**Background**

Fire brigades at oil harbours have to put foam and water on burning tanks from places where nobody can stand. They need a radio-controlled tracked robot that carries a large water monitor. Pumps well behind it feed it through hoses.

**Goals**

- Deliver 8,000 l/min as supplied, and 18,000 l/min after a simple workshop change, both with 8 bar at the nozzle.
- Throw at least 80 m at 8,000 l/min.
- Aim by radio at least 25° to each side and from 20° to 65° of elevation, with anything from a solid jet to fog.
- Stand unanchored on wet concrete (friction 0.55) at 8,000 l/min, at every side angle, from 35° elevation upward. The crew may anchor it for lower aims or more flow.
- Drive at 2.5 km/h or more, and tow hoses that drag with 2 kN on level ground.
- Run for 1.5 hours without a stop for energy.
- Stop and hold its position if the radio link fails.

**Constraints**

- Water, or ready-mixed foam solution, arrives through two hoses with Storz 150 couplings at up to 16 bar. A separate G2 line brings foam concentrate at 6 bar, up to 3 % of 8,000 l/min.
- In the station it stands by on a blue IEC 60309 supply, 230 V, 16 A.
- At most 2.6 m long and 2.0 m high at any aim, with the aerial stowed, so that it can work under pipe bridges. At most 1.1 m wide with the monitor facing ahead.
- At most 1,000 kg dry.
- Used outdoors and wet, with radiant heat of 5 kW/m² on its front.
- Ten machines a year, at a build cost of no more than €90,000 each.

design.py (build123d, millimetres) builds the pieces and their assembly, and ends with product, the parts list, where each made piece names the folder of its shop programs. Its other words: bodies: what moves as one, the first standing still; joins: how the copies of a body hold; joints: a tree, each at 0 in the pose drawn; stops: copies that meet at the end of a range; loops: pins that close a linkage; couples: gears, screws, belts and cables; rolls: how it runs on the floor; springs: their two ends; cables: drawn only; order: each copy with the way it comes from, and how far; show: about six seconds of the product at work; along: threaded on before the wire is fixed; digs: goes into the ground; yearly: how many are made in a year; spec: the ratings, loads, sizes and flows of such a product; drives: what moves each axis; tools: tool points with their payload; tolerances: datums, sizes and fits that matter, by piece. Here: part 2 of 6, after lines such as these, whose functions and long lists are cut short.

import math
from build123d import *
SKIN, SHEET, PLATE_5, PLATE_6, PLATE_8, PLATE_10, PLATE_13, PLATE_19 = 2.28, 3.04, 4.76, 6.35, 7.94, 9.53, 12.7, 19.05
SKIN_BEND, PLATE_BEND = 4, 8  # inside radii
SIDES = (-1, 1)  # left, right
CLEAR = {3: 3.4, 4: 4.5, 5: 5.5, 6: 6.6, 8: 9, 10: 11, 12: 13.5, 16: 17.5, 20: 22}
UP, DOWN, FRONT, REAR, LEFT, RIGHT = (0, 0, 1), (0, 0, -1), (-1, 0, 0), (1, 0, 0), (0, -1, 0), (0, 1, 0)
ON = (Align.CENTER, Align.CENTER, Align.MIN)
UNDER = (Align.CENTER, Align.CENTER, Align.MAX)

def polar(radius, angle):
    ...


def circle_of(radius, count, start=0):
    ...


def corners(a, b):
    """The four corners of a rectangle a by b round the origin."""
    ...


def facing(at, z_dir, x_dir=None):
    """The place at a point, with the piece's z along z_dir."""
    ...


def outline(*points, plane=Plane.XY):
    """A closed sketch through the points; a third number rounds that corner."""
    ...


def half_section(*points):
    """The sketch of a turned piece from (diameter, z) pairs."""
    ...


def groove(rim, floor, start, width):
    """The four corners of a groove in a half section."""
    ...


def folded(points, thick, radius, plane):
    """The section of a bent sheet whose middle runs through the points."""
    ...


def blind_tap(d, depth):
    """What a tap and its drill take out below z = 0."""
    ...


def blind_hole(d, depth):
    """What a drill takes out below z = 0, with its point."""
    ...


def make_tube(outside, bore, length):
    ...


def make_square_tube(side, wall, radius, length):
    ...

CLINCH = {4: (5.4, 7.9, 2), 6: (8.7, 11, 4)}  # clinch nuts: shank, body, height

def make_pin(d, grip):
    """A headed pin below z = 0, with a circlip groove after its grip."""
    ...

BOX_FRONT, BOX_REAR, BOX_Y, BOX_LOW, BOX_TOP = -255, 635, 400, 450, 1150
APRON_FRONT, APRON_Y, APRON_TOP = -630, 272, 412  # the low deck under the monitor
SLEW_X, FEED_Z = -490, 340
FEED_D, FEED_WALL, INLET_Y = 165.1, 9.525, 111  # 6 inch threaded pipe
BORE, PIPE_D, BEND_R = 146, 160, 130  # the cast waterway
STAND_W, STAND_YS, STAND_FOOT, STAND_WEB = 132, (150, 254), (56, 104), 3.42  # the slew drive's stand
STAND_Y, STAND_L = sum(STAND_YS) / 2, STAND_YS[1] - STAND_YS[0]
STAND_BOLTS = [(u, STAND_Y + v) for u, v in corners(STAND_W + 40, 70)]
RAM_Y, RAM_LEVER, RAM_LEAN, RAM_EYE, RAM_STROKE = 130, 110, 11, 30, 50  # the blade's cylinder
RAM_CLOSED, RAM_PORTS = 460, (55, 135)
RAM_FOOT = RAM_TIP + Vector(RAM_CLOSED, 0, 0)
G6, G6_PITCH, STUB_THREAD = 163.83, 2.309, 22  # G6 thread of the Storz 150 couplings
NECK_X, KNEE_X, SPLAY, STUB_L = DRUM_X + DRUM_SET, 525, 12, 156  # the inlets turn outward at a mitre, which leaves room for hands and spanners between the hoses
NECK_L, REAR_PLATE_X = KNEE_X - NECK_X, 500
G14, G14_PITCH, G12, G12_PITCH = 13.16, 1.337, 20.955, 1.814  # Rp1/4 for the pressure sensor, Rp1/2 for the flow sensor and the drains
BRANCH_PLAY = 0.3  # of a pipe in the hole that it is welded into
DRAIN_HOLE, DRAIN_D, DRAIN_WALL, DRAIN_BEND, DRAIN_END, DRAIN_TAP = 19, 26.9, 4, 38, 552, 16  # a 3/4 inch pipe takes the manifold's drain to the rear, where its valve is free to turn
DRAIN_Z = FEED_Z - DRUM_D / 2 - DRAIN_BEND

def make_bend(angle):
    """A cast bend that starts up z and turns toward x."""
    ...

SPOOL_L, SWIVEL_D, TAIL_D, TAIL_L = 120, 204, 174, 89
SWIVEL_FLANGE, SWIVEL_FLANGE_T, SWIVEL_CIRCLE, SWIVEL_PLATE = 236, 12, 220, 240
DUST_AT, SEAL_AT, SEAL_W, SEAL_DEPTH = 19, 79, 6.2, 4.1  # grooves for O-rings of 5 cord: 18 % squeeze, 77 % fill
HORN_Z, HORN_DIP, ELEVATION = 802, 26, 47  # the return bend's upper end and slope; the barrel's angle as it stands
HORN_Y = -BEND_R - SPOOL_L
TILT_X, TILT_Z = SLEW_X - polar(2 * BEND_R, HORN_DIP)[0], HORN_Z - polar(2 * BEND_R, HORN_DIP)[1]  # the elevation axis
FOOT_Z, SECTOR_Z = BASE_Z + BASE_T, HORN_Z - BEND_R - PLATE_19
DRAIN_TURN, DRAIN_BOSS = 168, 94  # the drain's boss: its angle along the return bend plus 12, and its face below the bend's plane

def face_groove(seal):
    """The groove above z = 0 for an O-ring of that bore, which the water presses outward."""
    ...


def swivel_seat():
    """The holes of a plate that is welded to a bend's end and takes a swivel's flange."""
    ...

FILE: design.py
DRAIN_AT = (BEND_R - polar(BEND_R, DRAIN_TURN - 12)[0], polar(BEND_R, DRAIN_TURN - 12)[1])


def make_return_bend():
    with BuildPart() as bend:
        add(make_bend(180))
        with Locations(facing((DRAIN_AT[0], DRAIN_BOSS, DRAIN_AT[1]), RIGHT)):
            Cone(20, 18, DRAIN_BOSS - BORE / 2 - 1, align=UNDER)
            Hole(G12 / 2, 30)
        fillet(bend.edges().filter_by(GeomType.BSPLINE).filter_by(lambda e: e.length > 30 and (e @ 0.5 - Vector(DRAIN_AT[0], (e @ 0.5).Y, DRAIN_AT[1])).length > 15), 3)
    return bend.part


def make_drain_valve():
    with BuildPart() as valve:
        Cylinder(G12 / 2, 12, align=UNDER)
        with BuildSketch():
            RegularPolygon(13, 6, major_radius=False)
        extrude(amount=44)
        with Locations(facing((0, -12, 22), LEFT)):
            Cylinder(7, 10, align=ON)
        Hole(7)
        with Locations(facing((0, -22, 22), LEFT)):
            Hole(4.05, 13)
        with Locations(facing((0, -9, 22), LEFT)):
            Cylinder(5.55, 2.15, align=ON, mode=Mode.SUBTRACT)
    return valve.part


def make_drain_lever():
    with BuildPart() as lever:
        with Locations(facing((0, -9.1, 22), LEFT)):
            Cylinder(4, 13, align=ON)
            Cylinder(5.5, 2, align=ON)
        with BuildSketch(facing((0, -22.1, 22), LEFT)):
            with Locations((-40, 0)):
                SlotOverall(98, 14)
        extrude(amount=4)
    return lever.part


# ---------------------------------------------------------------- slew drive, on the right side
MODULE, SECTOR_TEETH, PINION_TEETH, BACKLASH, SECTOR_SPAN = 5, 64, 17, 0.3, 45
SLEW_RANGE, STOP_R, STOP_D, STOP_BORE, STOP_L = 30, 131, 22.225, 12.5, 42
PINION_Y = MODULE * (SECTOR_TEETH + PINION_TEETH) / 2
STAND_TOP = SECTOR_Z - SWIVEL_FLANGE_T - 10  # under the heads of the tail's screws
STAND_LOW = APRON_TOP + PLATE_13
STAND_H = STAND_TOP - PLATE_10 - STAND_LOW
STAND_RING, STAND_PILOT, FOOT_HOLE, WASHER_T = 118, SWIVEL_D + 0.3, 15, 4  # the stand centres on the swivel's body, and its feet float until they are bolted
PINION_W, SHAFT_D, KEY_W, KEY_TOP = 36, 25, 8, 15.8  # DIN 6885 key
GUARD_W, GUARD_H, GUARD_YS = 104, 64, (159, 248)
GUARD_SCREWS = [(u, sum(GUARD_YS) / 2 + v) for u, v in corners(GUARD_W + 26, 60)]
GEARMOTOR_SCREWS, GEARMOTOR_PILOT, GEARMOTOR, WORM_AT = corners(68, 68), 50, (92, 92, 156), (-18, -121)


def gear_outline(teeth):
    """Involute teeth of 20 degrees, one of them on x."""
    pitch = MODULE * teeth / 2
    base, tip, root = pitch * math.cos(math.radians(20)), pitch + MODULE, pitch - 1.25 * MODULE
    involute = lambda r: math.degrees(math.tan(a := math.acos(min(base / r, 1))) - a)
    half = lambda r: 90 / teeth - math.degrees(BACKLASH / 2 / pitch) + involute(pitch) - involute(r)
    radii = [max(base, root) + (tip - max(base, root)) * k / 5 for k in range(6)]
    with BuildSketch() as gear:
        with BuildLine():
            for k in range(teeth):
                middle = 360 * k / teeth
                for s in SIDES:
                    Spline(*[polar(r, middle + s * half(r)) for r in radii])
                    if root < base:
                        Line(polar(root, middle + s * half(base)), polar(base, middle + s * half(base)))
                CenterArc((0, 0), tip, middle - half(tip), 2 * half(tip))
                CenterArc((0, 0), root, middle + half(radii[0]), 360 / teeth - 2 * half(radii[0]))
        make_face()
        if root < base:
            fillet([v for v in gear.vertices() if Vector(v).length < root + 0.01], MODULE / 2)
    return gear.sketch


def make_sector_blank():
    with BuildPart() as blank:
        with BuildSketch():
            Circle(MODULE * (SECTOR_TEETH / 2 + 1))
            add(outline((0, 0), polar(300, -SECTOR_SPAN - 2.8), polar(300, SECTOR_SPAN + 2.8)), mode=Mode.INTERSECT)
            Circle(SWIVEL_PLATE / 2)
            add(swivel_seat(), mode=Mode.SUBTRACT)
            SlotArc(Edge.make_circle(STOP_R, start_angle=-SLEW_RANGE - 0.5, end_angle=SLEW_RANGE + 0.5), STOP_D + 1, mode=Mode.SUBTRACT)
        extrude(amount=PLATE_19)
    return blank.part


def make_slew_sector():
    with BuildPart() as sector:
        add(make_sector_blank())
        extrude(gear_outline(SECTOR_TEETH), PLATE_19, UP, mode=Mode.INTERSECT)
    return sector.part


def make_slew_pinion():
    with BuildPart() as pinion:
        extrude(gear_outline(PINION_TEETH), PINION_W, UP)
        with BuildSketch():
            Circle(SHAFT_D / 2)
            Rectangle(KEY_TOP, KEY_W, align=(Align.MIN, Align.CENTER))
        extrude(amount=PINION_W, mode=Mode.SUBTRACT)
    return pinion.part


def stand_plate(width, thick):
    with BuildPart() as plate:
        with BuildSketch():
            Rectangle(width, STAND_H, align=(Align.CENTER, Align.MIN))
        extrude(amount=thick)
    return plate.part


def make_stand_leg():
    return stand_plate(STAND_L, PLATE_6)


def make_stand_web():
    return stand_plate(STAND_W - 2 * PLATE_6, STAND_WEB)


def make_stand_foot():
    with BuildPart() as foot:
        with BuildSketch():
            with Locations((sum(STAND_FOOT) / 2, 0)):
                RectangleRounded(STAND_FOOT[1] - STAND_FOOT[0], STAND_L, 3)
            with Locations(*[(x, y - STAND_Y) for x, y in STAND_BOLTS if x > 0]):
                Circle(FOOT_HOLE / 2, mode=Mode.SUBTRACT)
        extrude(amount=PLATE_13)
    return foot.part


def make_stand_top():
    """One plate holds both gears' centres, and the stop."""
    side = [(STAND_W / 2 + 7, 0), (STAND_W / 2 + 7, STAND_YS[1], 6)]
    with BuildPart() as top:
        with BuildSketch():
            add(outline(*[(-u, *rest) for u, *rest in side[::-1]], *side))
            Circle(STAND_RING)
            Circle(STAND_PILOT / 2, mode=Mode.SUBTRACT)
            with Locations((0, PINION_Y)):
                Circle(GEARMOTOR_PILOT / 2 + 0.05, mode=Mode.SUBTRACT)
                with Locations(*GEARMOTOR_SCREWS):
                    Circle(CLEAR[8] / 2, mode=Mode.SUBTRACT)
            with Locations((0, STOP_R)):
                Circle(STOP_BORE / 2, mode=Mode.SUBTRACT)
            with Locations(*GUARD_SCREWS):
                Circle(3, mode=Mode.SUBTRACT)  # M6
        extrude(amount=PLATE_10)
    return top.part


def make_gear_guard():
    """A hat over the pinion, with a flap down to the sector and one behind."""
    leg, top, (near, far) = (GUARD_W + SKIN) / 2, GUARD_H + SKIN / 2, GUARD_YS
    path = [(STAND_W / 2 + 7, SKIN / 2), (leg, SKIN / 2), (leg, top)]
    with BuildPart() as guard:
        extrude(folded([*[(-u, v) for u, v in path], *path[::-1]], SKIN, SKIN_BEND, Plane.XZ.offset(-near)), far - near, RIGHT)
        extrude(folded([(near - 10, SECTOR_Z + PLATE_19 + 2 - STAND_TOP), (near - 10, top), (far + 8, top), (far + 8, 2)], SKIN, SKIN_BEND, Plane.YZ), GUARD_W / 2 - SKIN_BEND - 2, both=True)
        with Locations(*[(*p, SKIN) for p in GUARD_SCREWS]):
            Hole(CLEAR[6] / 2, SKIN)
    return guard.part


def make_finger_bar():
    """It closes the guard's mouth under the sector, to a gap of 5."""
    with BuildPart() as bar:
        with BuildSketch():
            Rectangle(GUARD_W, SECTOR_Z - STAND_TOP - 5, align=(Align.CENTER, Align.MIN))
        extrude(amount=PLATE_6)
    return bar.part


def make_stop_sleeve():
    return make_tube(STOP_D, STOP_BORE, STOP_L)


def make_slew_gearmotor():
    with BuildPart() as motor:
        Box(*GEARMOTOR, align=UNDER)
        fillet(motor.edges().filter_by(Axis.Z), 10)
        Cylinder(GEARMOTOR_PILOT / 2, 4, align=ON)
        with Locations(facing((WORM_AT[0], GEARMOTOR[1] / 2 - 20, WORM_AT[1]), RIGHT)):
            Cylinder(34, 155, align=ON)  # motor and worm
        with Locations((0, 0, -GEARMOTOR[2])):
            Cylinder(24, 30, align=UNDER)  # encoder
        with Locations(*GEARMOTOR_SCREWS):
            Hole(4, 19)
        with Locations((0, 0, 4)):
            Hole(SHAFT_D / 2 + 2.55, 64)
    return motor.part


PINION_SEAT = PLATE_10 + 8  # above the gearmotor's face


def make_gearmotor_shaft():
    with BuildPart() as shaft:
        revolve(half_section((0, -59.9), (SHAFT_D + 5, -59.9), (SHAFT_D + 5, PINION_SEAT), (SHAFT_D - 0.04, PINION_SEAT), (SHAFT_D - 0.04, PINION_SEAT + PINION_W - 1.5),
                             (SHAFT_D - 2, PINION_SEAT + PINION_W - 0.5), (0, PINION_SEAT + PINION_W - 0.5)), Axis.Z)
        with Locations((0, 0, PINION_SEAT)):
            Box(KEY_TOP - 0.4, KEY_W - 0.06, PINION_W - 2, align=(Align.MIN, Align.CENTER, Align.MIN))  # its key
        with Locations((0, 0, PINION_SEAT + PINION_W)):
            Hole(5, 22)
    return shaft.part


# ---------------------------------------------------------------- elevation drive
LEVER_R, LEVER_ANGLE, RING_R, PIN_HOLE = 160, 110, 98, 12.1
POST_PIN = (78, 183)  # from the return bend's upper end
LIFT_Y = -BEND_R - PLATE_13 / 2
LIFT_FOOT = Vector(SLEW_X + POST_PIN[0], LIFT_Y, HORN_Z + POST_PIN[1])
LIFT_RANGE, CLEVIS_W, CLEVIS_D = (15, 75), 30, 28


def lift_tip(elevation):
    u, v = polar(LEVER_R, LEVER_ANGLE + ELEVATION - elevation)
    return Vector(TILT_X + u, LIFT_Y, TILT_Z + v)


LIFT_NOW, LIFT_LONG, LIFT_SHORT = ((lift_tip(e) - LIFT_FOOT).length for e in (ELEVATION, *LIFT_RANGE))


def make_elevation_lever():
    with BuildPart() as lever:
        with BuildSketch():
            Circle(SWIVEL_PLATE / 2)
            add(outline((80, -34), (LEVER_R + 17, -14, 13), (LEVER_R + 17, 14, 13), (80, 34)))
            add(swivel_seat(), mode=Mode.SUBTRACT)
            with Locations((LEVER_R, 0)):
                Circle(PIN_HOLE / 2, mode=Mode.SUBTRACT)
        extrude(amount=PLATE_13)
    return lever.part


def make_actuator_post():
    x, z = POST_PIN
    with BuildPart() as post:
        with BuildSketch():
            Circle(RING_R)
            add(outline((30, 60), (RING_R - 4, 0), (x + 26, 60), (x + 17, z + 17, 15), (x - 17, z + 17, 15), (x - 20, 110)))
            Circle(PIPE_D / 2 + 0.15, mode=Mode.SUBTRACT)
            with Locations(POST_PIN):
                Circle(PIN_HOLE / 2, mode=Mode.SUBTRACT)
        extrude(amount=PLATE_13)
    return post.part


def clevis(depth):
    """An actuator's forked end: its pin lies on y, its root at z = depth."""
    with BuildPart() as fork:
        with BuildSketch(Plane.XZ):
            Circle(CLEVIS_D / 2)
            Rectangle(CLEVIS_D, depth + 6, align=(Align.CENTER, Align.MIN))
            Circle(PIN_HOLE / 2, mode=Mode.SUBTRACT)
        extrude(amount=CLEVIS_W / 2, both=True)
        Box(2 * CLEVIS_D, PLATE_13 + 0.6, 2 * depth, mode=Mode.SUBTRACT)
    return fork.part


LIFT_NUT, LIFT_MOTOR, LIFT_MOTOR_D = 52, 54, 58  # where the screw's nut stands when drawn in; the motor's offset
LEAD_D, TIE_AT, TIE_W = 8, 195, 12  # the sleeve actuator's lead is tied to this motor, between its two loops
TIE_R = LIFT_MOTOR + (LIFT_MOTOR_D + LEAD_D) / 2


def make_lift_actuator():
    with BuildPart() as actuator:
        add(clevis(40))
        with BuildSketch(Plane.XY.offset(44)):
            with Locations((LIFT_MOTOR / 2, 0)):
                SlotCenterToCenter(LIFT_MOTOR, LIFT_MOTOR_D + 2)
        extrude(amount=46)  # gearbox
        with Locations((0, 0, 90)):
            Cylinder(22, LIFT_SHORT - 50 - 90, align=ON)
            with Locations((LIFT_MOTOR, 0)):
                Cylinder(LIFT_MOTOR_D / 2, 125, align=ON)  # motor
        with Locations((0, 0, LIFT_NUT)):
            Cylinder(16.05, 14 + LIFT_LONG - LIFT_SHORT, align=ON, mode=Mode.SUBTRACT)
            Cylinder(13.05, LIFT_SHORT, align=ON, mode=Mode.SUBTRACT)
    return actuator.part


def make_lead_clip():
    """A band round the motor and the lead."""
    with BuildPart() as clip:
        with BuildSketch():
            for band, mode in ((0.5, Mode.ADD), (0, Mode.SUBTRACT)):
                with Locations((LIFT_MOTOR, 0)):
                    Circle(LIFT_MOTOR_D / 2 + band, mode=mode)
                with Locations((TIE_R - LEAD_D / 2, 0)):
                    SlotCenterToCenter(LEAD_D, LEAD_D + 2 * band, mode=mode)
        extrude(amount=TIE_W / 2, both=True)
    return clip.part


def make_lift_rod():
    tail = LIFT_NUT - LIFT_SHORT
    with BuildPart() as rod:
        revolve(half_section((0, tail), (32, tail), (32, tail + 14), (26, tail + 14), (26, -44), (0, -44)), Axis.Z)
        add(clevis(42), rotation=(180, 0, 0))
    return rod.part


def make_actuator_pin():
    return make_pin(12, CLEVIS_W + 0.3)


# ---------------------------------------------------------------- barrel and nozzle; places count from the elevation axis
BARREL_D, BARREL_BORE, CONE_END, BARREL_END = 203.2, 190.5, 195, 381
NOZZLE_FLANGE, NOZZLE_CIRCLE, PILOT_D, SPIGOT_L = 290, 250, 191, 16
NOZZLE_BOLTS = circle_of(NOZZLE_CIRCLE / 2, 8, 22.5)
BARREL_SEAL, BARREL_PLAY = 198, 0.8  # the vane plate's face seal and loose spigot toward the welded flange
VANE_AT, VANE_L, VANE_D, VANE_T, VANE_HUB, VANE_RECESS = BARREL_END + PLATE_19, 41, 215, 12, 36, 16  # vanes
NOZZLE_AT, NOZZLE_END, NOZZLE_D, NOZZLE_BORE, COLLAR_D, COLLAR_L = VANE_AT + VANE_L, 800, 210, 177.8, 226, 15
BANDS, BAND_W, BAND_FLOOR, SLEEVE_SEAL, SLIDING_FLOOR = (580, 712), 15, 207.9, 690, 202.4  # the sliding O-ring is squeezed 14 %
YOKE_AT, YOKE_SCREWS = 538, circle_of(114.5, 6, 30)
SLEEVE_AT, SLEEVE_D, SLEEVE_BORE, SLEEVE_RANGE = YOKE_AT + PLATE_10, 245, 211, (-35, 25)
HEAD_AT, HEAD_THREAD, HEAD_PITCH, HEAD_GRIP, HEAD_D, RIM_D, RIM_AT, TIP_AT = 760, 236, 3, 28, 275, 300, 835, 865
SLEEVE_PLUG, SLEEVE_SOCKET, SOCKET_D = (-68, 18), (-40, 165), 14  # angle and place along the sleeve: a port to grease the guide bands, and a socket for a pin spanner
BAFFLE_AT, BAFFLE_D, BAFFLE_L, BAFFLE_RECESS, BAFFLE_POCKET = 765, 196, 50, 10, 96
FLOW_RING = 10  # under the nut, as delivered, it sets the gap for 8,000 l/min; behind the baffle for 18,000
STEM_D, STEM_BORE, STEM_THREAD, STEM_PITCH, STEM_NUT = 50.8, 25.4, 42, 2, (65, 21)
STEM_AT, STEM_THREADS, HOOK_D, HOOK_DEPTH = VANE_AT + VANE_L + SPIGOT_L - VANE_RECESS, (38, FLOW_RING + BAFFLE_L + 14), 8, 6  # holes for a hook spanner
STEM_L, HEAD_SCREW = BAFFLE_AT - STEM_AT, 16  # the set screw that locks the head stands this far along it
PUSH_R, PUSH_PIN, PUSH_TUBE, PUSH_END = 136, 135, 38, 492  # the sleeve's actuator
PORT_AT, PORT_D, PORT_BORE, PORT_THREAD, PORT_PITCH, PORT_FACE = 248, 63.5, 48, 59.61, 2.309, 150  # G2 port for a foam concentrate line
# Concentrate from the tender's pump runs through a tube and the hollow stem into a deflector on the baffle. Its radial ports throw it, at 8 m/s for 3 % of 8,000 l/min,
# into the sheet of water as this leaves the baffle's rim, where no water pressure is left
DEFLECTOR_BRIM, DEFLECTOR_H, DEFLECTOR_ROOM, DEFLECTOR_LIP, DEFLECTOR_SCREWS = 12, 42, (88, 36), 3, circle_of(70, 4, 45)
FOAM_PORTS, FOAM_PORT = 12, (10, 4)  # width, depth
FOAM_D, FOAM_WALL, FOAM_BEND, FOAM_SEAT, FOAM_PLUG = 25.4, 2, 50, 26, 22  # it sits so deep under the port's face, and enters the stem so far
FOAM_LEGS, FOAM_SEAL, FOAM_CHAMFER = (PORT_FACE - FOAM_SEAT, STEM_AT - STEM_THREADS[0] + FOAM_PLUG - PORT_AT), 10, 1
GASKET_T, GASKET_SQUEEZE = 2.5, 0.3
GUIDE_HOLE, GUIDE_L = 12.5, 100


def make_barrel_cone():
    length = CONE_END - BEND_R
    with BuildPart() as cone:
        revolve(half_section((BORE, 0), (PIPE_D, 0), (PIPE_D, 4), (BARREL_D, length - 6), (BARREL_D, length), (BARREL_BORE, length), (BARREL_BORE, length - 2), (BORE, 6)), Axis.Z)
    return cone.part


def make_barrel():
    with BuildPart() as barrel:
        add(make_tube(BARREL_D, BARREL_BORE, BARREL_END - CONE_END))
        with Locations(facing((0, 0, PORT_AT - CONE_END), FRONT)):
            Cylinder((PORT_D + BRANCH_PLAY) / 2, BARREL_D, align=ON, mode=Mode.SUBTRACT)
    return barrel.part


def make_port_boss():
    length = PORT_FACE - 89
    with BuildPart() as boss:
        revolve(half_section((FOAM_D + 0.1, -length), (PORT_D, -length), (PORT_D, -26), (PORT_THREAD - 3.6, -26), (PORT_THREAD - 3.6, -21), (PORT_THREAD, -21), (PORT_THREAD, -2),
                             (PORT_THREAD - 4, 0), (PORT_BORE, 0), (PORT_BORE, -FOAM_SEAT), (FOAM_D + 0.1, -FOAM_SEAT)), Axis.Z)
    return boss.part


def make_foam_tube():
    with BuildPart() as tube:
        with BuildLine(Plane.XZ) as path:
            FilletPolyline((-FOAM_LEGS[0], 0), (0, 0), (0, FOAM_LEGS[1]), radius=FOAM_BEND)
        with BuildSketch(Plane.YZ.offset(-FOAM_LEGS[0])):
            Circle(FOAM_D / 2)
            Circle(FOAM_D / 2 - FOAM_WALL, mode=Mode.SUBTRACT)
        sweep(path=path.line)
        chamfer([end.outer_wire().edge() for end in tube.faces().filter_by(GeomType.PLANE)], FOAM_CHAMFER)
    return tube.part


def make_port_cap():
    floor = GASKET_T - GASKET_SQUEEZE
    with BuildPart() as cap:
        revolve(half_section((PORT_THREAD + 1, -24), (84, -24), (88, -22), (88, 24), (72, 34), (0, 34), (0, floor), (PORT_THREAD + 1, floor), (PORT_THREAD + 1, floor - 6),
                             (PORT_THREAD, floor - 6), (PORT_THREAD, -23.5)), Axis.Z)
        with Locations(*[Rot(0, 0, angle) * facing((44, 0, 14), REAR) for angle in range(45, 360, 90)]):
            add(blind_hole(HOOK_D, HOOK_DEPTH), mode=Mode.SUBTRACT)
    return cap.part


def flange_plate(bore):
    with BuildSketch() as plate:
        Circle(NOZZLE_FLANGE / 2)
        Circle(bore / 2, mode=Mode.SUBTRACT)
        with Locations(*NOZZLE_BOLTS):
            Circle(CLEAR[12] / 2, mode=Mode.SUBTRACT)
    return plate.sketch


def make_barrel_flange():
    with BuildPart() as flange:
        with BuildSketch():
            add(flange_plate(PILOT_D))
            with Locations((PUSH_R + 20, 0)):
                SlotCenterToCenter(40, PUSH_TUBE + 3, mode=Mode.SUBTRACT)
        extrude(amount=PLATE_19)
    return flange.part


def make_nozzle_flange():
    with BuildPart() as flange:
        with BuildSketch():
            add(flange_plate(NOZZLE_D + 0.6))
            with Locations((PUSH_R, 0)):
                Circle(PUSH_TUBE / 2 + 12)  # an eye for the actuator's tube
                Circle(PUSH_TUBE / 2 + 0.25, mode=Mode.SUBTRACT)
        extrude(amount=PLATE_19)
        with Locations((-PUSH_R, 0, PLATE_19)):
            Hole(5)  # M10
    return flange.part


def vane_windows():
    with BuildSketch() as windows:
        Circle(NOZZLE_BORE / 2 - 2)
        Circle(VANE_HUB, mode=Mode.SUBTRACT)
        Rectangle(VANE_D, VANE_T, mode=Mode.SUBTRACT)
        Rectangle(VANE_T, VANE_D, mode=Mode.SUBTRACT)
        fillet(windows.vertices(), 9)
    return windows.sketch


def make_vane_plate():
    low, high, loose, close = -SPIGOT_L, VANE_L + SPIGOT_L, PILOT_D - BARREL_PLAY, PILOT_D - 0.1
    with BuildPart() as plate:
        revolve(half_section((0, low + VANE_RECESS), (NOZZLE_BORE, low + VANE_RECESS), (NOZZLE_BORE, low), (loose - 2, low), (loose, low + 2), (loose, 0), (VANE_D, 0), (VANE_D, VANE_L),
                             (close, VANE_L), *groove(close, PILOT_D - 5.6, VANE_L + 6, 4.6), (close, high - 2), (PILOT_D - 1.5, high),
                             (NOZZLE_BORE, high), (NOZZLE_BORE, high - VANE_RECESS), (0, high - VANE_RECESS)), Axis.Z)
        add(face_groove(BARREL_SEAL), mode=Mode.SUBTRACT)
        extrude(vane_windows(), VANE_L, UP, mode=Mode.SUBTRACT)
        Hole(STEM_THREAD / 2)
    return plate.part


def make_nozzle_body():
    end = NOZZLE_END - NOZZLE_AT
    grooves = [(BANDS[0], BAND_FLOOR, BAND_W), (SLEEVE_SEAL, SLIDING_FLOOR, SEAL_W), (BANDS[1], BAND_FLOOR, BAND_W)]
    with BuildPart() as body:
        revolve(half_section((NOZZLE_BORE, SPIGOT_L + 0.5), (PILOT_D, SPIGOT_L + 0.5), (PILOT_D, 3), (PILOT_D + 2, 0), (COLLAR_D, 0), (COLLAR_D, COLLAR_L), (NOZZLE_D, COLLAR_L),
                             *[p for at, floor, width in grooves for p in groove(NOZZLE_D, floor, at - NOZZLE_AT, width)],
                             (NOZZLE_D, end - 2), (NOZZLE_D - 2, end), (NOZZLE_D - 10, end), (NOZZLE_BORE, end - 20)), Axis.Z)
    return body.part


def make_stem():
    root, relief, rear, socket = STEM_THREAD - 1.5 * STEM_PITCH, 2 * STEM_PITCH, -STEM_THREADS[0], FOAM_D + 0.4
    low, high = ([(STEM_D, 0), (root, 0), (root, relief), (STEM_THREAD, relief), (STEM_THREAD, end - 1.5), (root, end)] for end in STEM_THREADS)
    with BuildPart() as stem:
        revolve(half_section(*[(d, -z) for d, z in low[::-1]], *[(d, STEM_L + z) for d, z in high], (STEM_BORE, STEM_L + STEM_THREADS[1]), (STEM_BORE, rear + FOAM_PLUG + 6), (socket, rear + FOAM_PLUG + 4),
                             *groove(socket, FOAM_D + 4.8, rear + FOAM_SEAL + 1.8, -3.6), (socket, rear + 3), (socket + 3, rear)), Axis.Z)
        with Locations(*[facing((0, s * STEM_D / 2, STEM_L - 25), (0, s, 0)) for s in SIDES]):
            add(blind_hole(HOOK_D, HOOK_DEPTH), mode=Mode.SUBTRACT)
    return stem.part


def make_stem_nut():
    with BuildPart() as nut:
        with BuildSketch():
            RegularPolygon(STEM_NUT[0] / 2, 6, major_radius=False)
            Circle(STEM_THREAD / 2, mode=Mode.SUBTRACT)
        extrude(amount=STEM_NUT[1])
    return nut.part


def make_flow_ring():
    return make_tube(63.5, STEM_THREAD + 0.3, FLOW_RING)


def make_flange_spacer():
    return make_tube(22.225, 13, VANE_L + COLLAR_L)


def make_baffle():
    bore, floor = STEM_THREAD + 0.3, BAFFLE_L - BAFFLE_RECESS
    with BuildPart() as baffle:
        revolve(half_section((bore, 0), (64, 0), (BAFFLE_D, BAFFLE_L - 8), (BAFFLE_D, BAFFLE_L - 1), (BAFFLE_D - 2, BAFFLE_L), (BAFFLE_POCKET, BAFFLE_L), (BAFFLE_POCKET, floor), (bore, floor)), Axis.Z)
        with Locations(*[(*p, BAFFLE_L) for p in DEFLECTOR_SCREWS]):
            add(blind_tap(6, 15), mode=Mode.SUBTRACT)
    return baffle.part


def make_foam_deflector():
    """Its lip centres it in the baffle's pocket, and its room takes the nut and the stem's mouth."""
    (room, high), lip = DEFLECTOR_ROOM, BAFFLE_POCKET - 0.3
    with BuildPart() as deflector:
        revolve(half_section((0, high), (room, high), (room, -DEFLECTOR_LIP), (lip - 1, -DEFLECTOR_LIP), (lip, 0.5 - DEFLECTOR_LIP), (lip, 0), (BAFFLE_D, 0), (BAFFLE_D, DEFLECTOR_BRIM - 2),
                             (BAFFLE_D - 4, DEFLECTOR_BRIM), (room + 18, DEFLECTOR_BRIM), (room + 18, DEFLECTOR_H - 3), (room + 12, DEFLECTOR_H), (0, DEFLECTOR_H)), Axis.Z)
        with BuildSketch(Plane.XY.offset(FOAM_PORT[1])):
            with PolarLocations(BAFFLE_D / 3, FOAM_PORTS):
                Rectangle(BAFFLE_D / 2, FOAM_PORT[0])
        extrude(amount=-FOAM_PORT[1] - DEFLECTOR_LIP, mode=Mode.SUBTRACT)
        with Locations(*[(*p, DEFLECTOR_BRIM) for p in DEFLECTOR_SCREWS]):
            Hole(CLEAR[6] / 2)
    return deflector.part


def on_sleeve(angle, at):
    return Rot(0, 0, angle) * facing((SLEEVE_D / 2, 0, at), REAR)


def make_pattern_sleeve():
    step, end = HEAD_AT - SLEEVE_AT, HEAD_AT + HEAD_GRIP - SLEEVE_AT
    with BuildPart() as sleeve:
        revolve(half_section((SLEEVE_BORE + 3, 0), (SLEEVE_D, 0), (SLEEVE_D, step), *groove(HEAD_THREAD, HEAD_THREAD - 4.6, step, 6)[1:], (HEAD_THREAD, end - 2.3), (HEAD_THREAD - 4.6, end),
                             (SLEEVE_BORE + 11, end), (SLEEVE_BORE, end - 22), (SLEEVE_BORE, 4.5)), Axis.Z)
        with Locations(*[facing((*p, 0), DOWN) for p in YOKE_SCREWS]):
            add(blind_tap(6, 13), mode=Mode.SUBTRACT)
        with Locations(on_sleeve(*SLEEVE_PLUG)):
            Hole(6, 20)  # M12
        with Locations(on_sleeve(*SLEEVE_SOCKET)):
            add(blind_hole(SOCKET_D, HOOK_DEPTH), mode=Mode.SUBTRACT)
    return sleeve.part


def make_nozzle_head():
    rim, tip = RIM_AT - HEAD_AT, TIP_AT - HEAD_AT
    with BuildPart() as head:
        revolve(half_section((HEAD_THREAD + 1, 0), (HEAD_D - 16, 0), (HEAD_D, 10), (HEAD_D, rim - 10), (RIM_D, rim), (RIM_D, tip - 6), (RIM_D - 12, tip), (280, tip), (224, tip - 24),
                             (224, HEAD_GRIP + 4), (HEAD_THREAD + 1, HEAD_GRIP + 4), (HEAD_THREAD + 1, HEAD_GRIP - 2), (HEAD_THREAD, HEAD_GRIP - 2), (HEAD_THREAD, 0.5)), Axis.Z)
        with Locations(facing((0, HEAD_D / 2, HEAD_SCREW), RIGHT)):
            Hole(3, 25)  # M6
    return head.part


def make_sleeve_yoke():
    with BuildPart() as yoke:
        with BuildSketch():
            Circle(131)
            RectangleRounded(324, 70, 22)
            Circle(SLEEVE_BORE / 2 + 1.5, mode=Mode.SUBTRACT)  # it passes over the seal without touching
            with Locations(*YOKE_SCREWS):
                Circle(CLEAR[6] / 2, mode=Mode.SUBTRACT)
            with Locations((PUSH_R, 0)):
                Circle(CLEAR[10] / 2, mode=Mode.SUBTRACT)
            with Locations((-PUSH_R, 0)):
                Circle(GUIDE_HOLE / 2, mode=Mode.SUBTRACT)
        extrude(amount=PLATE_10)
    return yoke.part


def make_guide_rod():
    with BuildPart() as rod:
        revolve(half_section((0, -16), (8, -16), (10, -15), (10, -3), (7.7, -3), (7.7, 0), (12, 0), (12, GUIDE_L), (18, GUIDE_L), (18, GUIDE_L + 9), (0, GUIDE_L + 9)), Axis.Z)
        with BuildSketch(Plane.XY.offset(GUIDE_L + 9)):
            RegularPolygon(3, 6, major_radius=False)
        extrude(amount=-5, mode=Mode.SUBTRACT)
    return rod.part


def make_sleeve_lug():
    length = CONE_END - BEND_R
    slope = [(PIPE_D / 2, BEND_R + 4), (BARREL_D / 2, BEND_R + length - 6)]
    foot = [(a + (c - a) * t - PUSH_R, b + (d - b) * t - PUSH_PIN) for (a, b), (c, d) in [slope] for t in (0.15, 0.9)]
    with BuildPart() as lug:
        with BuildSketch():
            add(outline(foot[0], (-10, -17), (17, -17, 14), (17, 17, 14), (-18, 22), foot[1]))
            Circle(PIN_HOLE / 2, mode=Mode.SUBTRACT)
        extrude(amount=PLATE_13)
    return lug.part


PUSH_NUT = 250


def make_sleeve_actuator():
    with BuildPart() as actuator:
        add(clevis(54))
        revolve(half_section((0, 58), (48, 58, 4), (48, 190), (PUSH_TUBE, 196), (PUSH_TUBE, PUSH_END - PUSH_PIN, 2), (20.1, PUSH_END - PUSH_PIN), (20.1, PUSH_NUT + 14 + SLEEVE_RANGE[1]),
                             (28.1, PUSH_NUT + 14 + SLEEVE_RANGE[1]), (28.1, PUSH_NUT + SLEEVE_RANGE[0]), (0, PUSH_NUT + SLEEVE_RANGE[0])), Axis.Z)
    return actuator.part


def make_sleeve_rod():
    end = YOKE_AT - PUSH_PIN
    with BuildPart() as rod:
        revolve(half_section((0, PUSH_NUT), (28, PUSH_NUT), (28, PUSH_NUT + 14), (20, PUSH_NUT + 14), (20, end), (10, end), (10, end - 20), (0, end - 20)), Axis.Z)
    return rod.part


BARREL = facing((TILT_X, 0, TILT_Z), (-polar(1, ELEVATION)[0], 0, polar(1, ELEVATION)[1]), (polar(1, ELEVATION)[1], 0, polar(1, ELEVATION)[0]))
HORN = facing((SLEW_X, HORN_Y, HORN_Z), LEFT, (TILT_X - SLEW_X, 0, TILT_Z - HORN_Z))
SWIVELS = [facing((SLEW_X, 0, FOOT_Z), UP), facing((TILT_X, HORN_Y + PLATE_13, TILT_Z), RIGHT)]
LIFT_WAY = (lift_tip(ELEVATION) - LIFT_FOOT).normalized()
LIFT = Plane(LIFT_FOOT, x_dir=(LIFT_WAY.Z, 0, -LIFT_WAY.X), z_dir=LIFT_WAY).location
DRAINS = [HORN * facing((DRAIN_AT[0], DRAIN_BOSS, DRAIN_AT[1]), RIGHT), facing((DRAIN_END, 0, DRAIN_Z), REAR, LEFT)]
NECKS = [facing((NECK_X, s * INLET_Y, FEED_Z), REAR, (0, s, 0)) for s in SIDES]
STUBS = [at * Pos(0, 0, NECK_L) * Rot(0, SPLAY, 0) for at in NECKS]
INLETS = [facing((at * Pos(0, 0, STUB_L - STUB_THREAD)).position, at.z_axis.direction, UP) for at in STUBS]


def along(s, n=0, y=0):
    """The place on the barrel s from the elevation axis and n above the jet's line."""
    return BARREL * Pos(n, y, s)


# ---------------------------------------------------------------- box
WALL_FRONT, WALL_REAR, WALL_Y = BOX_FRONT + SKIN, BOX_REAR - SKIN, BOX_Y - SKIN  # inner faces
FLOOR, ROOF_LOW = BOX_LOW + PLATE_8, BOX_TOP - SHEET
POST, POST_WALL, POST_R, RAIL_H, RETURN = 38.1, 3, 5, 63.5, 24
POST_XS, POST_Y = (WALL_FRONT + POST / 2, WALL_REAR - POST / 2), WALL_Y - POST / 2
POST_L = ROOF_LOW - PLATE_19 - FLOOR
BOX_MID = (BOX_FRONT + BOX_REAR) / 2
SIDE_RAIL, END_RAIL = POST_XS[1] - POST_XS[0] - POST, 2 * POST_Y - POST
SIDE_SCREWS, END_SCREWS = (-330, -110, 110, 330), (-220, 0, 220)  # along the top rails, from their middles
DOOR_FRONT, DOOR_REAR, DOOR_LOW, DOOR_TOP, DOOR_GAP = -198, 603, 502, 1062, 3
DOOR_MID, DOOR_H = (DOOR_LOW + DOOR_TOP) / 2, DOOR_TOP - DOOR_LOW - 2 * DOOR_GAP
HINGE_R, HINGE_LEAF, HINGE_L, HINGE_X = 4, 1.5, 500, DOOR_FRONT + DOOR_GAP / 2
LATCH_X, LATCH, LATCH_CUT, LATCH_THROW = 508, (142, 102), (116, 76), 13
LATCH_SCREWS, LATCH_RIM, LATCH_DEEP, SLIDER_X = corners(129, 89), 8, 32, 32
TONGUE_DEEP, TONGUE_LAP, TONGUE = SKIN + POST + 0.6, 10, 12.7  # the square tongue passes behind the post
TONGUE_SCREWS = (SLIDER_X - 11, SLIDER_X + 11)
DOOR_SEAL, SEAL_SQUEEZE = 10, 1  # a lip on the opening's edge closes the gap
GRAB_X, GRAB_L, GRAB_Z, GRAB_D, GRAB_OFF, GRAB_SPAN = 190, 715, 1097, 28.575, 40, 660  # the hand rails
GRAB_SEAT, GRAB_TAP = 4, 16
STAY_X, STAY_Y, STAY_Z, STAY_DOOR, STAY_LIP = 140, 364, DOOR_TOP - 24, 60, 14  # each door's check cable runs from a lug on the rail to the door's lip
EYE_BOLTS, EYE_AT = (1106, 1005), (665, 1091)  # the rear lifting plates
CONDUIT_AT, CONDUIT_D, CONDUIT_WALL, CONDUIT_ZS, CLIP_ZS = (BOX_FRONT - 12.11, -384), 22.225, 1.2, (BOX_LOW, 830), (490, 790)
CLIP_REACH, CLIP_TAB = 32, 2
CLIP_Y = CONDUIT_AT[1] + CLIP_REACH

ENGINE_AT, MOUNT_H = Vector(235, 0, 640), 30
ENGINE_FEET = [(135 + u, v) for u, v in corners(180, 320)]
ENGINE_FOOT = FLOOR + MOUNT_H - ENGINE_AT.Z
EXHAUST, EXHAUST_D, EXHAUST_WALL, EXHAUST_JOINT, EXHAUST_TOP = (165, -195), 44.45, 1.5, 1095, BOX_TOP + 62
UPSTAND_D, UPSTAND_H, CAP_HINGE, CAP_OPEN = 63.5, 25, (34, 0, 5), 75  # an upstand, a storm collar and a rain cap keep water out of box and engine
# The engine's fan draws outside air through one duct, and blows it past cylinder and silencer, in their capsule, out through the other
ENGINE_L, CAPSULE_L, CAPSULE_YS = 330, 465, (-275, 100)
DUCT, DUCT_ATS, DUCT_SHEET, DUCT_GAP, DUCT_RIM = (315, 240), ((0, 635), (-85, 925)), 1.52, 8, 15
DUCT_X = ENGINE_AT.X + ENGINE_L + DUCT_GAP
VENT, VENT_PITCH, DECK_VENT_X = (95, 9), (105, 18), 70  # the oil cooler's fan sweeps the box with air from under the deck
SOLENOID_AT, START_RELAY_AT = (185, 125, 50), (150, -150, 80)  # on the engine
BELL_L, BELL_BORE, BELL_SCREWS, PUMP_PILOT, PUMP_SCREWS = 100, 120, circle_of(82.5, 4, 45), 82.55, circle_of(53.2, 2)  # SAE A pump flange
OIL_TANK, OIL_AT = (180, 230, 300), (-117, 235)  # length, width, height; place
FUEL_TANK, FUEL_AT = (320, 110, 300), (400, 292)
TANK_EAR, BOSS_D, SMALL_BOSS_D, BOSS_L, G1, G1_PITCH = 22, 50.8, 31.75, 16, 33.25, 2.309
SUCTION_BORE, OIL_OUTLET, FUEL_OUTLET, TANK_DRAIN = 25, (55, 40), (0, 24), (0, 20)  # 1.2 m/s at 36 l/min; along the wall and above the base
OIL_RETURN, OIL_FILLER, CASE_DRAIN, FUEL_FILLER, LEAK_OFF = (35, -50), (35, 60), (-45, -50), (-90, 0), (90, 0)
WEIR = (120, 220)  # the return oil goes round it before it reaches the outlet
VALVE_AT, VALVE, VALVE_SCREWS = (-145, 0), (130, 220, 80), corners(110, 196)
VALVE_PORTS, VALVE_FEEDS = [(y, z) for y in (-44, 0, 44) for z in (22, 60)], ((-22, -92), (22, -92), (0, 92))  # G3/8 work ports; G1/2 from the pumps and to the tank
BATTERY, BATTERY_XS, BATTERY_Y = (207, 175, 190), (-84, 123), -262
BATTERY_RODS = (BATTERY_XS[0] - BATTERY[0] / 2 - 4.2, BATTERY_XS[1] + BATTERY[0] / 2 + 4.2)
CABINET, CABINET_AT, CABINET_WALL = (300, 260, 90), (-195, 930), 4
CABINET_SCREWS, PLATE_SCREWS = corners(276, 236), corners(230, 226)
# The front wall faces the fire: at 5 kW/m2 it reaches 185 C. The cabinet stands off it on stainless pillars, behind a bright shield with an open air gap on each side, and stays near 50 C
SHIELD, SHIELD_T, PILLAR_L, PILLAR_STUD = (320, 296), 1.52, 20, 10
BOARD, BOARD_AT, BOARD_HOLES = (220, 110), (0, -45), [*corners(210, 100), (-9, -37), (-12, 50)]
PLUG_ROW, LOWER_PLUGS, UPPER_PLUGS = 47, (-90, -60, -30, 3, 30, 59, 75), (-35, 10, 56)  # sleeve, elevation, slew, sensors, valves, fan and engine, key; roof, power, logic
PLATE_AT, STANDOFF_L = 12, 8
PAD, PAD_AT = (90, 18, 6.5), (-60, -31)  # takes the H-bridges' heat to the plate
GLANDS, GLAND_Z = (-91, -65, -39, -13, 13, 39, 65, 91), PLATE_AT + STANDOFF_L + 7
RELAYS = ((-70, 65), (0, 65), (70, 65))  # safety relay, contactor, fuse block
COOLER, COOLER_AT, COOLER_SCREWS = (260, 200, 85), (200, 965), corners(240, 180)
CHARGER, CHARGER_AT, CHARGER_SCREWS = (120, 200, 60), (-292, 660), corners(100, 180)

SOCKET_AT, SOCKET_SCREWS, SOCKET_TILT = (-300, 1025), corners(56, 56), 14
STOP_AT, ISOLATOR_AT, KEY_AT, EARTH_AT = (280, 1000), (280, 870), (200, 1000), (-318, 830)
CHASSIS_EARTH = (370, -245)  # a tapped hole in the deck, for the engine's earth strap
MAINS, MAINS_AT, MAINS_SCREWS, MAINS_GLANDS = (80, 190, 55), (SOCKET_AT[0], 985), [(0, s * 86) for s in SIDES], (-18, 18)  # it covers the inlet's terminals
FEED_FUSE, FEED_FUSE_AT, FEED_FUSE_SCREWS = (36, 90, 30), (-197, 680), [(0, s * 30) for s in SIDES]
GROMMET_HOLE = 44
DECK_WAYS = [(225, -135), (225, 135), (RAM_FOOT.X - sum(RAM_PORTS) / 2, RAM_Y), (-220, -322)]  # travel hoses, blade hoses, leads
FRONT_WAY = (40, 700)  # for the slew drive's lead

# On the roof
BRACKET_XS, BRACKET_Y, BRACKET_H, BRACKET_FOOT = (-325, -60), 250, 140, 30
BRACKET_SCREWS = [(x, s * (BRACKET_Y + BRACKET_FOOT - 11)) for x in (-200, -80) for s in SIDES]
LAMPS, CAMERA, RECEIVER = [(-305, s * 190) for s in SIDES], (-255, -40), (-165, -175)
BEACON, AERIAL, STATUS, REAR_CAMERA = (-100, -332), (-18, -250), (323, -300), (520, -250)
RECEIVER_SCREWS = [(RECEIVER[0], RECEIVER[1] + s * 45) for s in SIDES]
RECEIVER_GLANDS = (-20, 0, 20)
BRANCH_XS, BRANCH_Z, BRANCH_D, BRANCH_END, BRANCH_COLLAR = (-22, 504), 1325, 190.5, 224, 75  # the stowed branch pipe
CRADLE_XS, CRADLE_W, CRADLE_SCREW, STRAP_SCREW = (150, 385), 280, 80, 126
LOOM_D, LOOM_Y, LOOM_DROP = 12, -102, 7  # clips under the cradles' bolts keep the roof's leads off the exhaust


def tank_screws(size, at):
    return [(at[0] + u, at[1] + v) for u, v in corners(size[0] + 2 * TANK_EAR, size[1] - 40)]


DECK_TAPS = [*tank_screws(OIL_TANK, OIL_AT), *tank_screws(FUEL_TANK, FUEL_AT), *[(VALVE_AT[0] + u, v) for u, v in VALVE_SCREWS]]
ROOF_SCREWS = [*[(BOX_MID + u, s * (POST_Y - 3)) for s in SIDES for u in SIDE_SCREWS], *[(x - s * 3, v) for s, x in zip(SIDES, POST_XS) for v in END_SCREWS]]
CRADLE_SCREWS = [(x, s * CRADLE_SCREW) for x in CRADLE_XS for s in SIDES]


def make_deck():
    with BuildPart() as deck:
        with BuildSketch():
            with Locations((BOX_MID, 0)):
                RectangleRounded(WALL_REAR - WALL_FRONT, 2 * WALL_Y, SKIN_BEND + 1)
            with Locations(*DECK_WAYS, *shifted(OIL_AT, [TANK_DRAIN]), *shifted(FUEL_AT, [TANK_DRAIN])):
                Circle(GROMMET_HOLE / 2, mode=Mode.SUBTRACT)
            with Locations((DECK_VENT_X, 0)), GridLocations(*VENT_PITCH[::-1], 9, 2):
                SlotOverall(*VENT, rotation=90, mode=Mode.SUBTRACT)
            with Locations(*[(x, BATTERY_Y) for x in BATTERY_RODS]):
                Circle(CLEAR[8] / 2, mode=Mode.SUBTRACT)
            with Locations(*DECK_TAPS, CHASSIS_EARTH):
                Circle(4, mode=Mode.SUBTRACT)  # M8
            with Locations(*[(ENGINE_AT.X + u, v) for u, v in ENGINE_FEET]):
                Circle(5, mode=Mode.SUBTRACT)  # M10
        extrude(amount=PLATE_8)
    return deck.part


def make_post():
    with BuildPart() as post:
        add(make_square_tube(POST, POST_WALL, POST_R, POST_L))
        with Locations(*[facing((0, 0, z - FLOOR), RIGHT) for z in EYE_BOLTS]):
            Hole(8)
    return post.part


def make_crush_sleeve():
    return make_tube(15.875, CLEAR[10], POST)


def make_post_cap():
    with BuildPart() as cap:
        with BuildSketch():
            RectangleRounded(POST, POST, POST_R)
            Circle(8, mode=Mode.SUBTRACT)  # M16
        extrude(amount=PLATE_19)
    return cap.part


def top_rail(length, screws, grabs=()):
    """An angle along x, with its heel on the axis and its legs toward y and z."""
    with BuildPart() as rail:
        extrude(outline((0, 0), (POST, 0), (POST, PLATE_6), (PLATE_6, PLATE_6), (PLATE_6, RAIL_H), (0, RAIL_H), plane=Plane.YZ), length / 2, both=True)
        with Locations(*[(x, POST / 2 + 3, PLATE_6) for x in screws]):
            Hole(3)  # M6
        for x in grabs:
            with Locations(facing((x, 0, ROOF_LOW - GRAB_Z), RIGHT)):
                Hole(CLEAR[8] / 2)
    return rail.part


def make_side_rail():
    return top_rail(SIDE_RAIL, SIDE_SCREWS, [s * GRAB_SPAN / 2 for s in SIDES])


def make_end_rail():
    return top_rail(END_RAIL, END_SCREWS)


def side_panel(side):
    y, toe = side * (BOX_Y - SKIN / 2), side * (BOX_Y - RETURN)
    front, rear = BOX_FRONT + SKIN / 2, BOX_REAR - SKIN / 2
    with BuildPart() as panel:
        extrude(folded([(front, toe), (front, y), (rear, y), (rear, toe)], SKIN, SKIN_BEND, Plane.XY.offset(BOX_LOW)), ROOF_LOW - BOX_LOW, UP)
        with BuildSketch(Plane.XZ.offset(-y)):
            with Locations(((DOOR_FRONT + DOOR_REAR) / 2, DOOR_MID)):
                RectangleRounded(DOOR_REAR - DOOR_FRONT, DOOR_TOP - DOOR_LOW, 6)
            with Locations(*[(POST_XS[1], z) for z in EYE_BOLTS]):
                Circle(CLEAR[10] / 2)
            with Locations(*[(GRAB_X + s * GRAB_SPAN / 2, GRAB_Z) for s in SIDES]):
                Circle(CLEAR[8] / 2)
        extrude(amount=SKIN, both=True, mode=Mode.SUBTRACT)
    return panel.part


def make_left_panel():
    return side_panel(-1)


def make_right_panel():
    with BuildPart() as panel:
        add(side_panel(-1))
        mirror(about=Plane.XZ, mode=Mode.REPLACE)
    return panel.part


def end_panel(holes, vents):
    """An end wall in (y, z): holes as (place, diameter), vents as (middle, columns, rows)."""
    with BuildPart() as panel:
        with BuildSketch():
            with Locations((0, BOX_LOW)):
                Rectangle(2 * (BOX_Y - RETURN) - 0.6, ROOF_LOW - BOX_LOW, align=(Align.CENTER, Align.MIN))
            for at, d in holes:
                with Locations(at):
                    Circle(d / 2, mode=Mode.SUBTRACT)
            for at, columns, rows in vents:
                with Locations(at), GridLocations(*VENT_PITCH, columns, rows):
                    SlotOverall(*VENT, mode=Mode.SUBTRACT)
        extrude(amount=SKIN)
    return panel.part


def shifted(at, pattern):
    return [(at[0] + u, at[1] + v) for u, v in pattern]


FRONT_SCREWS = [*shifted(CABINET_AT, CABINET_SCREWS), *shifted(COOLER_AT, COOLER_SCREWS)]


def make_front_panel():
    return end_panel([*[(p, CLEAR[6]) for p in FRONT_SCREWS], *[((CLIP_Y, z), CLEAR[6]) for z in CLIP_ZS], (FRONT_WAY, GROMMET_HOLE)], [(COOLER_AT, 2, 9)])


def make_rear_panel():
    screws = [*shifted(CHARGER_AT, CHARGER_SCREWS), *shifted(SOCKET_AT, SOCKET_SCREWS), *shifted(FEED_FUSE_AT, FEED_FUSE_SCREWS), *shifted(MAINS_AT, MAINS_SCREWS)]
    return end_panel([*[(p, CLEAR[6]) for p in screws], (SOCKET_AT, 38), *[(at, 22.3) for at in (STOP_AT, ISOLATOR_AT, KEY_AT)]], [(at, 3, 13) for at in DUCT_ATS])


def make_duct_half():
    x, y = (DUCT[0] + DUCT_SHEET) / 2, (DUCT[1] + DUCT_SHEET) / 2
    with BuildPart() as half:
        extrude(folded([(-x, 0), (-x, y), (x, y), (x, 0)], DUCT_SHEET, SKIN_BEND, Plane.XY), WALL_REAR - DUCT_X, UP)
    return half.part


def make_duct_seal():
    """It grips the duct's edge, at z = 0, and its bulb is pressed by the engine's rim."""
    ring = lambda grow: RectangleRounded(DUCT[0] + 2 * grow, DUCT[1] + 2 * grow, SKIN_BEND + grow, mode=Mode.PRIVATE)
    with BuildPart() as seal:
        with BuildSketch(Plane.XY.offset(8)):
            add(ring(DUCT_SHEET + 5) - ring(-3.5))
        extrude(amount=-8 - DUCT_GAP - 2)
        with BuildSketch():
            add(ring(DUCT_SHEET) - ring(0))
        extrude(amount=8, mode=Mode.SUBTRACT)
    return seal.part


def make_roof():
    with BuildPart() as roof:
        with BuildSketch():
            with Locations((BOX_MID, 0)):
                RectangleRounded(BOX_REAR - BOX_FRONT, 2 * BOX_Y, SKIN_BEND + SKIN)
            for places, d in ((ROOF_SCREWS + RECEIVER_SCREWS, CLEAR[6]), (BRACKET_SCREWS, CLINCH[6][0]), (CRADLE_SCREWS, CLEAR[8]), ([(x, s * POST_Y) for x in POST_XS for s in SIDES], CLEAR[16]),
                              ((BEACON, AERIAL, STATUS, REAR_CAMERA), CLEAR[16]), ([EXHAUST], UPSTAND_D - 2 * EXHAUST_WALL), ([RECEIVER], 56)):
                with Locations(*places):
                    Circle(d / 2, mode=Mode.SUBTRACT)
        extrude(amount=SHEET)
    return roof.part


def make_door():
    """Its outer face lies on z = 0, with x as in the machine; it is the same either way up."""
    lip, front, rear = (DOOR_H - SKIN) / 2, DOOR_FRONT + DOOR_GAP, DOOR_REAR - DOOR_GAP
    with BuildPart() as door:
        extrude(folded([(-lip, -22), (-lip, -SKIN / 2), (lip, -SKIN / 2), (lip, -22)], SKIN, SKIN_BEND, Plane.YZ.offset(front)), rear - front, REAR)
        with BuildSketch():
            with Locations(*[(rear, s * DOOR_H / 2) for s in SIDES]):
                Rectangle(36, 2 * (SKIN_BEND + SKIN + 2))  # the lips end short of the post
        extrude(amount=-30, mode=Mode.SUBTRACT)
        with BuildSketch():
            with Locations((LATCH_X, 0)):
                RectangleRounded(LATCH_CUT[0] + 1, LATCH_CUT[1] + 1, 5)
                with Locations(*LATCH_SCREWS):
                    Circle(CLEAR[4] / 2)
        extrude(amount=-SKIN, mode=Mode.SUBTRACT)
        with Locations(facing((STAY_DOOR, 0, -STAY_LIP), RIGHT)):
            Hole(3)
    return door.part


def make_door_seal():
    """It lies as the door does; behind the door's rear edge the post leaves room for the lip only."""
    length, high, lip = DOOR_REAR - DOOR_FRONT, DOOR_TOP - DOOR_LOW, DOOR_GAP + SEAL_SQUEEZE
    middle = (DOOR_FRONT + DOOR_REAR) / 2
    with BuildPart() as seal:
        with Locations((middle, 0, -SKIN)):
            Box(length + 14, high + 14, DOOR_SEAL - SKIN, align=UNDER)
        with BuildSketch():
            with Locations((middle, 0)):
                RectangleRounded(length, high, 6)
        extrude(amount=-SKIN)
        with Locations((middle, 0, 0)):
            Box(length - 2 * lip, high - 2 * lip, DOOR_SEAL, align=UNDER, mode=Mode.SUBTRACT)
        with Locations((POST_XS[1], 0, -SKIN)):
            Box(POST + 1, 2 * high, POST, align=UNDER, mode=Mode.SUBTRACT)
    return seal.part


def make_stay_lug():
    web, top = WALL_Y - PLATE_6 - STAY_Y, ROOF_LOW - PLATE_6 - STAY_Z
    with BuildPart() as lug:
        with BuildSketch():
            add(outline((-11, -11, 10), (11, -11, 10), (11, 28, 10), (web, 48), (web, top), (-2, top), (-11, 28, 10)))
            Circle(4, mode=Mode.SUBTRACT)
        extrude(amount=PLATE_6)
    return lug.part


def hinge_leaf(side):
    """Half of a continuous hinge along y that lies on z = 0, with every other knuckle."""
    step = HINGE_L / 5
    with BuildPart() as leaf:
        with Locations((side * (HINGE_R + 9.2), 0, 0)):
            Box(18, HINGE_L, HINGE_LEAF, align=ON)
        for y in (-2 * step, 0, 2 * step) if side < 0 else (-step, step):
            with BuildSketch(Plane.XZ.offset(-y)):
                with Locations((0, HINGE_R)):
                    Circle(HINGE_R)
                with Locations((side * HINGE_R, HINGE_LEAF / 2)):
                    Rectangle(2 * HINGE_R, HINGE_LEAF)
            extrude(amount=step / 2 - 0.1, both=True)
        with Locations(facing((0, 0, HINGE_R), RIGHT)):
            Cylinder(2 if side < 0 else 2.05, HINGE_L - 1, mode=Mode.ADD if side < 0 else Mode.SUBTRACT)
        if side < 0:
            with Locations((0, 0, HINGE_R)):
                Box(2 * (HINGE_R - HINGE_LEAF), step - 0.2, HINGE_R + 4, align=ON)  # stops the door at 90 degrees
    return leaf.part


def make_latch():
    with BuildPart() as latch:
        with BuildSketch():
            RectangleRounded(*LATCH, 8)
        extrude(amount=LATCH_RIM)
        chamfer(latch.edges().group_by(Axis.Z)[-1], 1.5)
        with BuildSketch():
            RectangleRounded(*LATCH_CUT, 5)
        extrude(amount=-LATCH_DEEP)
        with BuildSketch(Plane.XY.offset(LATCH_RIM)):
            RectangleRounded(LATCH_CUT[0] - 8, LATCH_CUT[1] - 8, 4)
        extrude(amount=-LATCH_RIM - 16, mode=Mode.SUBTRACT)
        with Locations((18, 0, LATCH_RIM - 3)):
            Box(72, LATCH_CUT[1] - 14, 5, align=UNDER)  # paddle
        with Locations((-36, 0, -16)):
            Cylinder(12, 20, align=ON)  # lock barrel
        with Locations((SLIDER_X - LATCH_THROW / 2, 0, -LATCH_DEEP)):
            Box(40 + LATCH_THROW, 14.1, 6, align=ON, mode=Mode.SUBTRACT)
            with Locations((0, 0, 4)):
                Box(40 + LATCH_THROW, 24.1, 6.1, align=ON, mode=Mode.SUBTRACT)
        with Locations(*[facing((*p, 0), DOWN) for p in LATCH_SCREWS]):
            Hole(2, LATCH_RIM - 1)
    return latch.part


def make_latch_slider():
    with BuildPart() as slider:
        with Locations((SLIDER_X, 0, 4.05 - LATCH_DEEP)):
            Box(40, 24, 6, align=ON)
            Box(40, 14, TONGUE_DEEP + 4.05 - LATCH_DEEP, align=UNDER)
        with Locations(*[facing((x, 0, -TONGUE_DEEP), DOWN) for x in TONGUE_SCREWS]):
            Hole(2, 8)
    return slider.part


TONGUE_ENDS = (SLIDER_X - 20, POST_XS[1] - POST / 2 + TONGUE_LAP - LATCH_X)


def make_latch_tongue():
    """Its ramp of 45 degrees is longer than the lap, so that the door slams shut."""
    tail, tip = TONGUE_ENDS
    with BuildPart() as tongue:
        extrude(outline((tail, 0), (tip - TONGUE, 0), (tip, TONGUE), (tail, TONGUE), plane=Plane.XZ), TONGUE / 2, both=True)
        with Locations(*[(x, 0, TONGUE) for x in TONGUE_SCREWS]):
            Hole(CLEAR[4] / 2)
    return tongue.part


def make_hand_rail():
    with BuildPart() as rail:
        Cylinder(GRAB_D / 2, GRAB_L)
        chamfer(rail.edges().filter_by(GeomType.CIRCLE), 2)
        with Locations(*[facing((GRAB_D / 2 - GRAB_SEAT, 0, s * GRAB_SPAN / 2), REAR) for s in SIDES]):
            Cylinder(8, 5, align=ON, mode=Mode.SUBTRACT)
            add(blind_tap(8, GRAB_TAP), mode=Mode.SUBTRACT)
    return rail.part


def make_rail_spacer():
    return make_tube(15.875, CLEAR[8], GRAB_OFF - GRAB_D / 2 + GRAB_SEAT)


def make_lifting_plate():
    x, (high, low) = POST_XS[1], EYE_BOLTS
    with BuildPart() as plate:
        with BuildSketch():
            add(outline((-11, low - 22 - high, 8), (22, low - 22 - high, 8), (EYE_AT[0] - x + 20, EYE_AT[1] - high - 16), (EYE_AT[0] - x, EYE_AT[1] - high + 24), (18, 20, 10), (-11, 20, 8)))
            with Locations((EYE_AT[0] - x, EYE_AT[1] - high)):
                Circle(27)
                Circle(12, mode=Mode.SUBTRACT)
            with Locations((0, 0), (0, low - high)):
                Circle(CLEAR[10] / 2, mode=Mode.SUBTRACT)
        extrude(amount=PLATE_10)
    return plate.part


def make_eye_bolt():
    with BuildPart() as bolt:
        Cone(17.5, 13, 12, align=ON)
        with Locations(facing((0, 0, 30.5), RIGHT)):
            Torus(24.5, 7)
        Box(70, 70, 2, align=UNDER, mode=Mode.SUBTRACT)
        Cylinder(8, 27, align=UNDER)
    return bolt.part


def make_conduit():
    return make_tube(CONDUIT_D, CONDUIT_D - 2 * CONDUIT_WALL, CONDUIT_ZS[1] - CONDUIT_ZS[0])


def make_conduit_bush():
    bore = CONDUIT_D - 2 * CONDUIT_WALL
    with BuildPart() as bush:
        revolve(half_section((bore - 2, -8), (bore + 0.1, -8), (bore + 0.1, 0), (CONDUIT_D + 1, 0), (CONDUIT_D + 1, 3, 1), (bore - 2, 3, 1)), Axis.Z)
    return bush.part
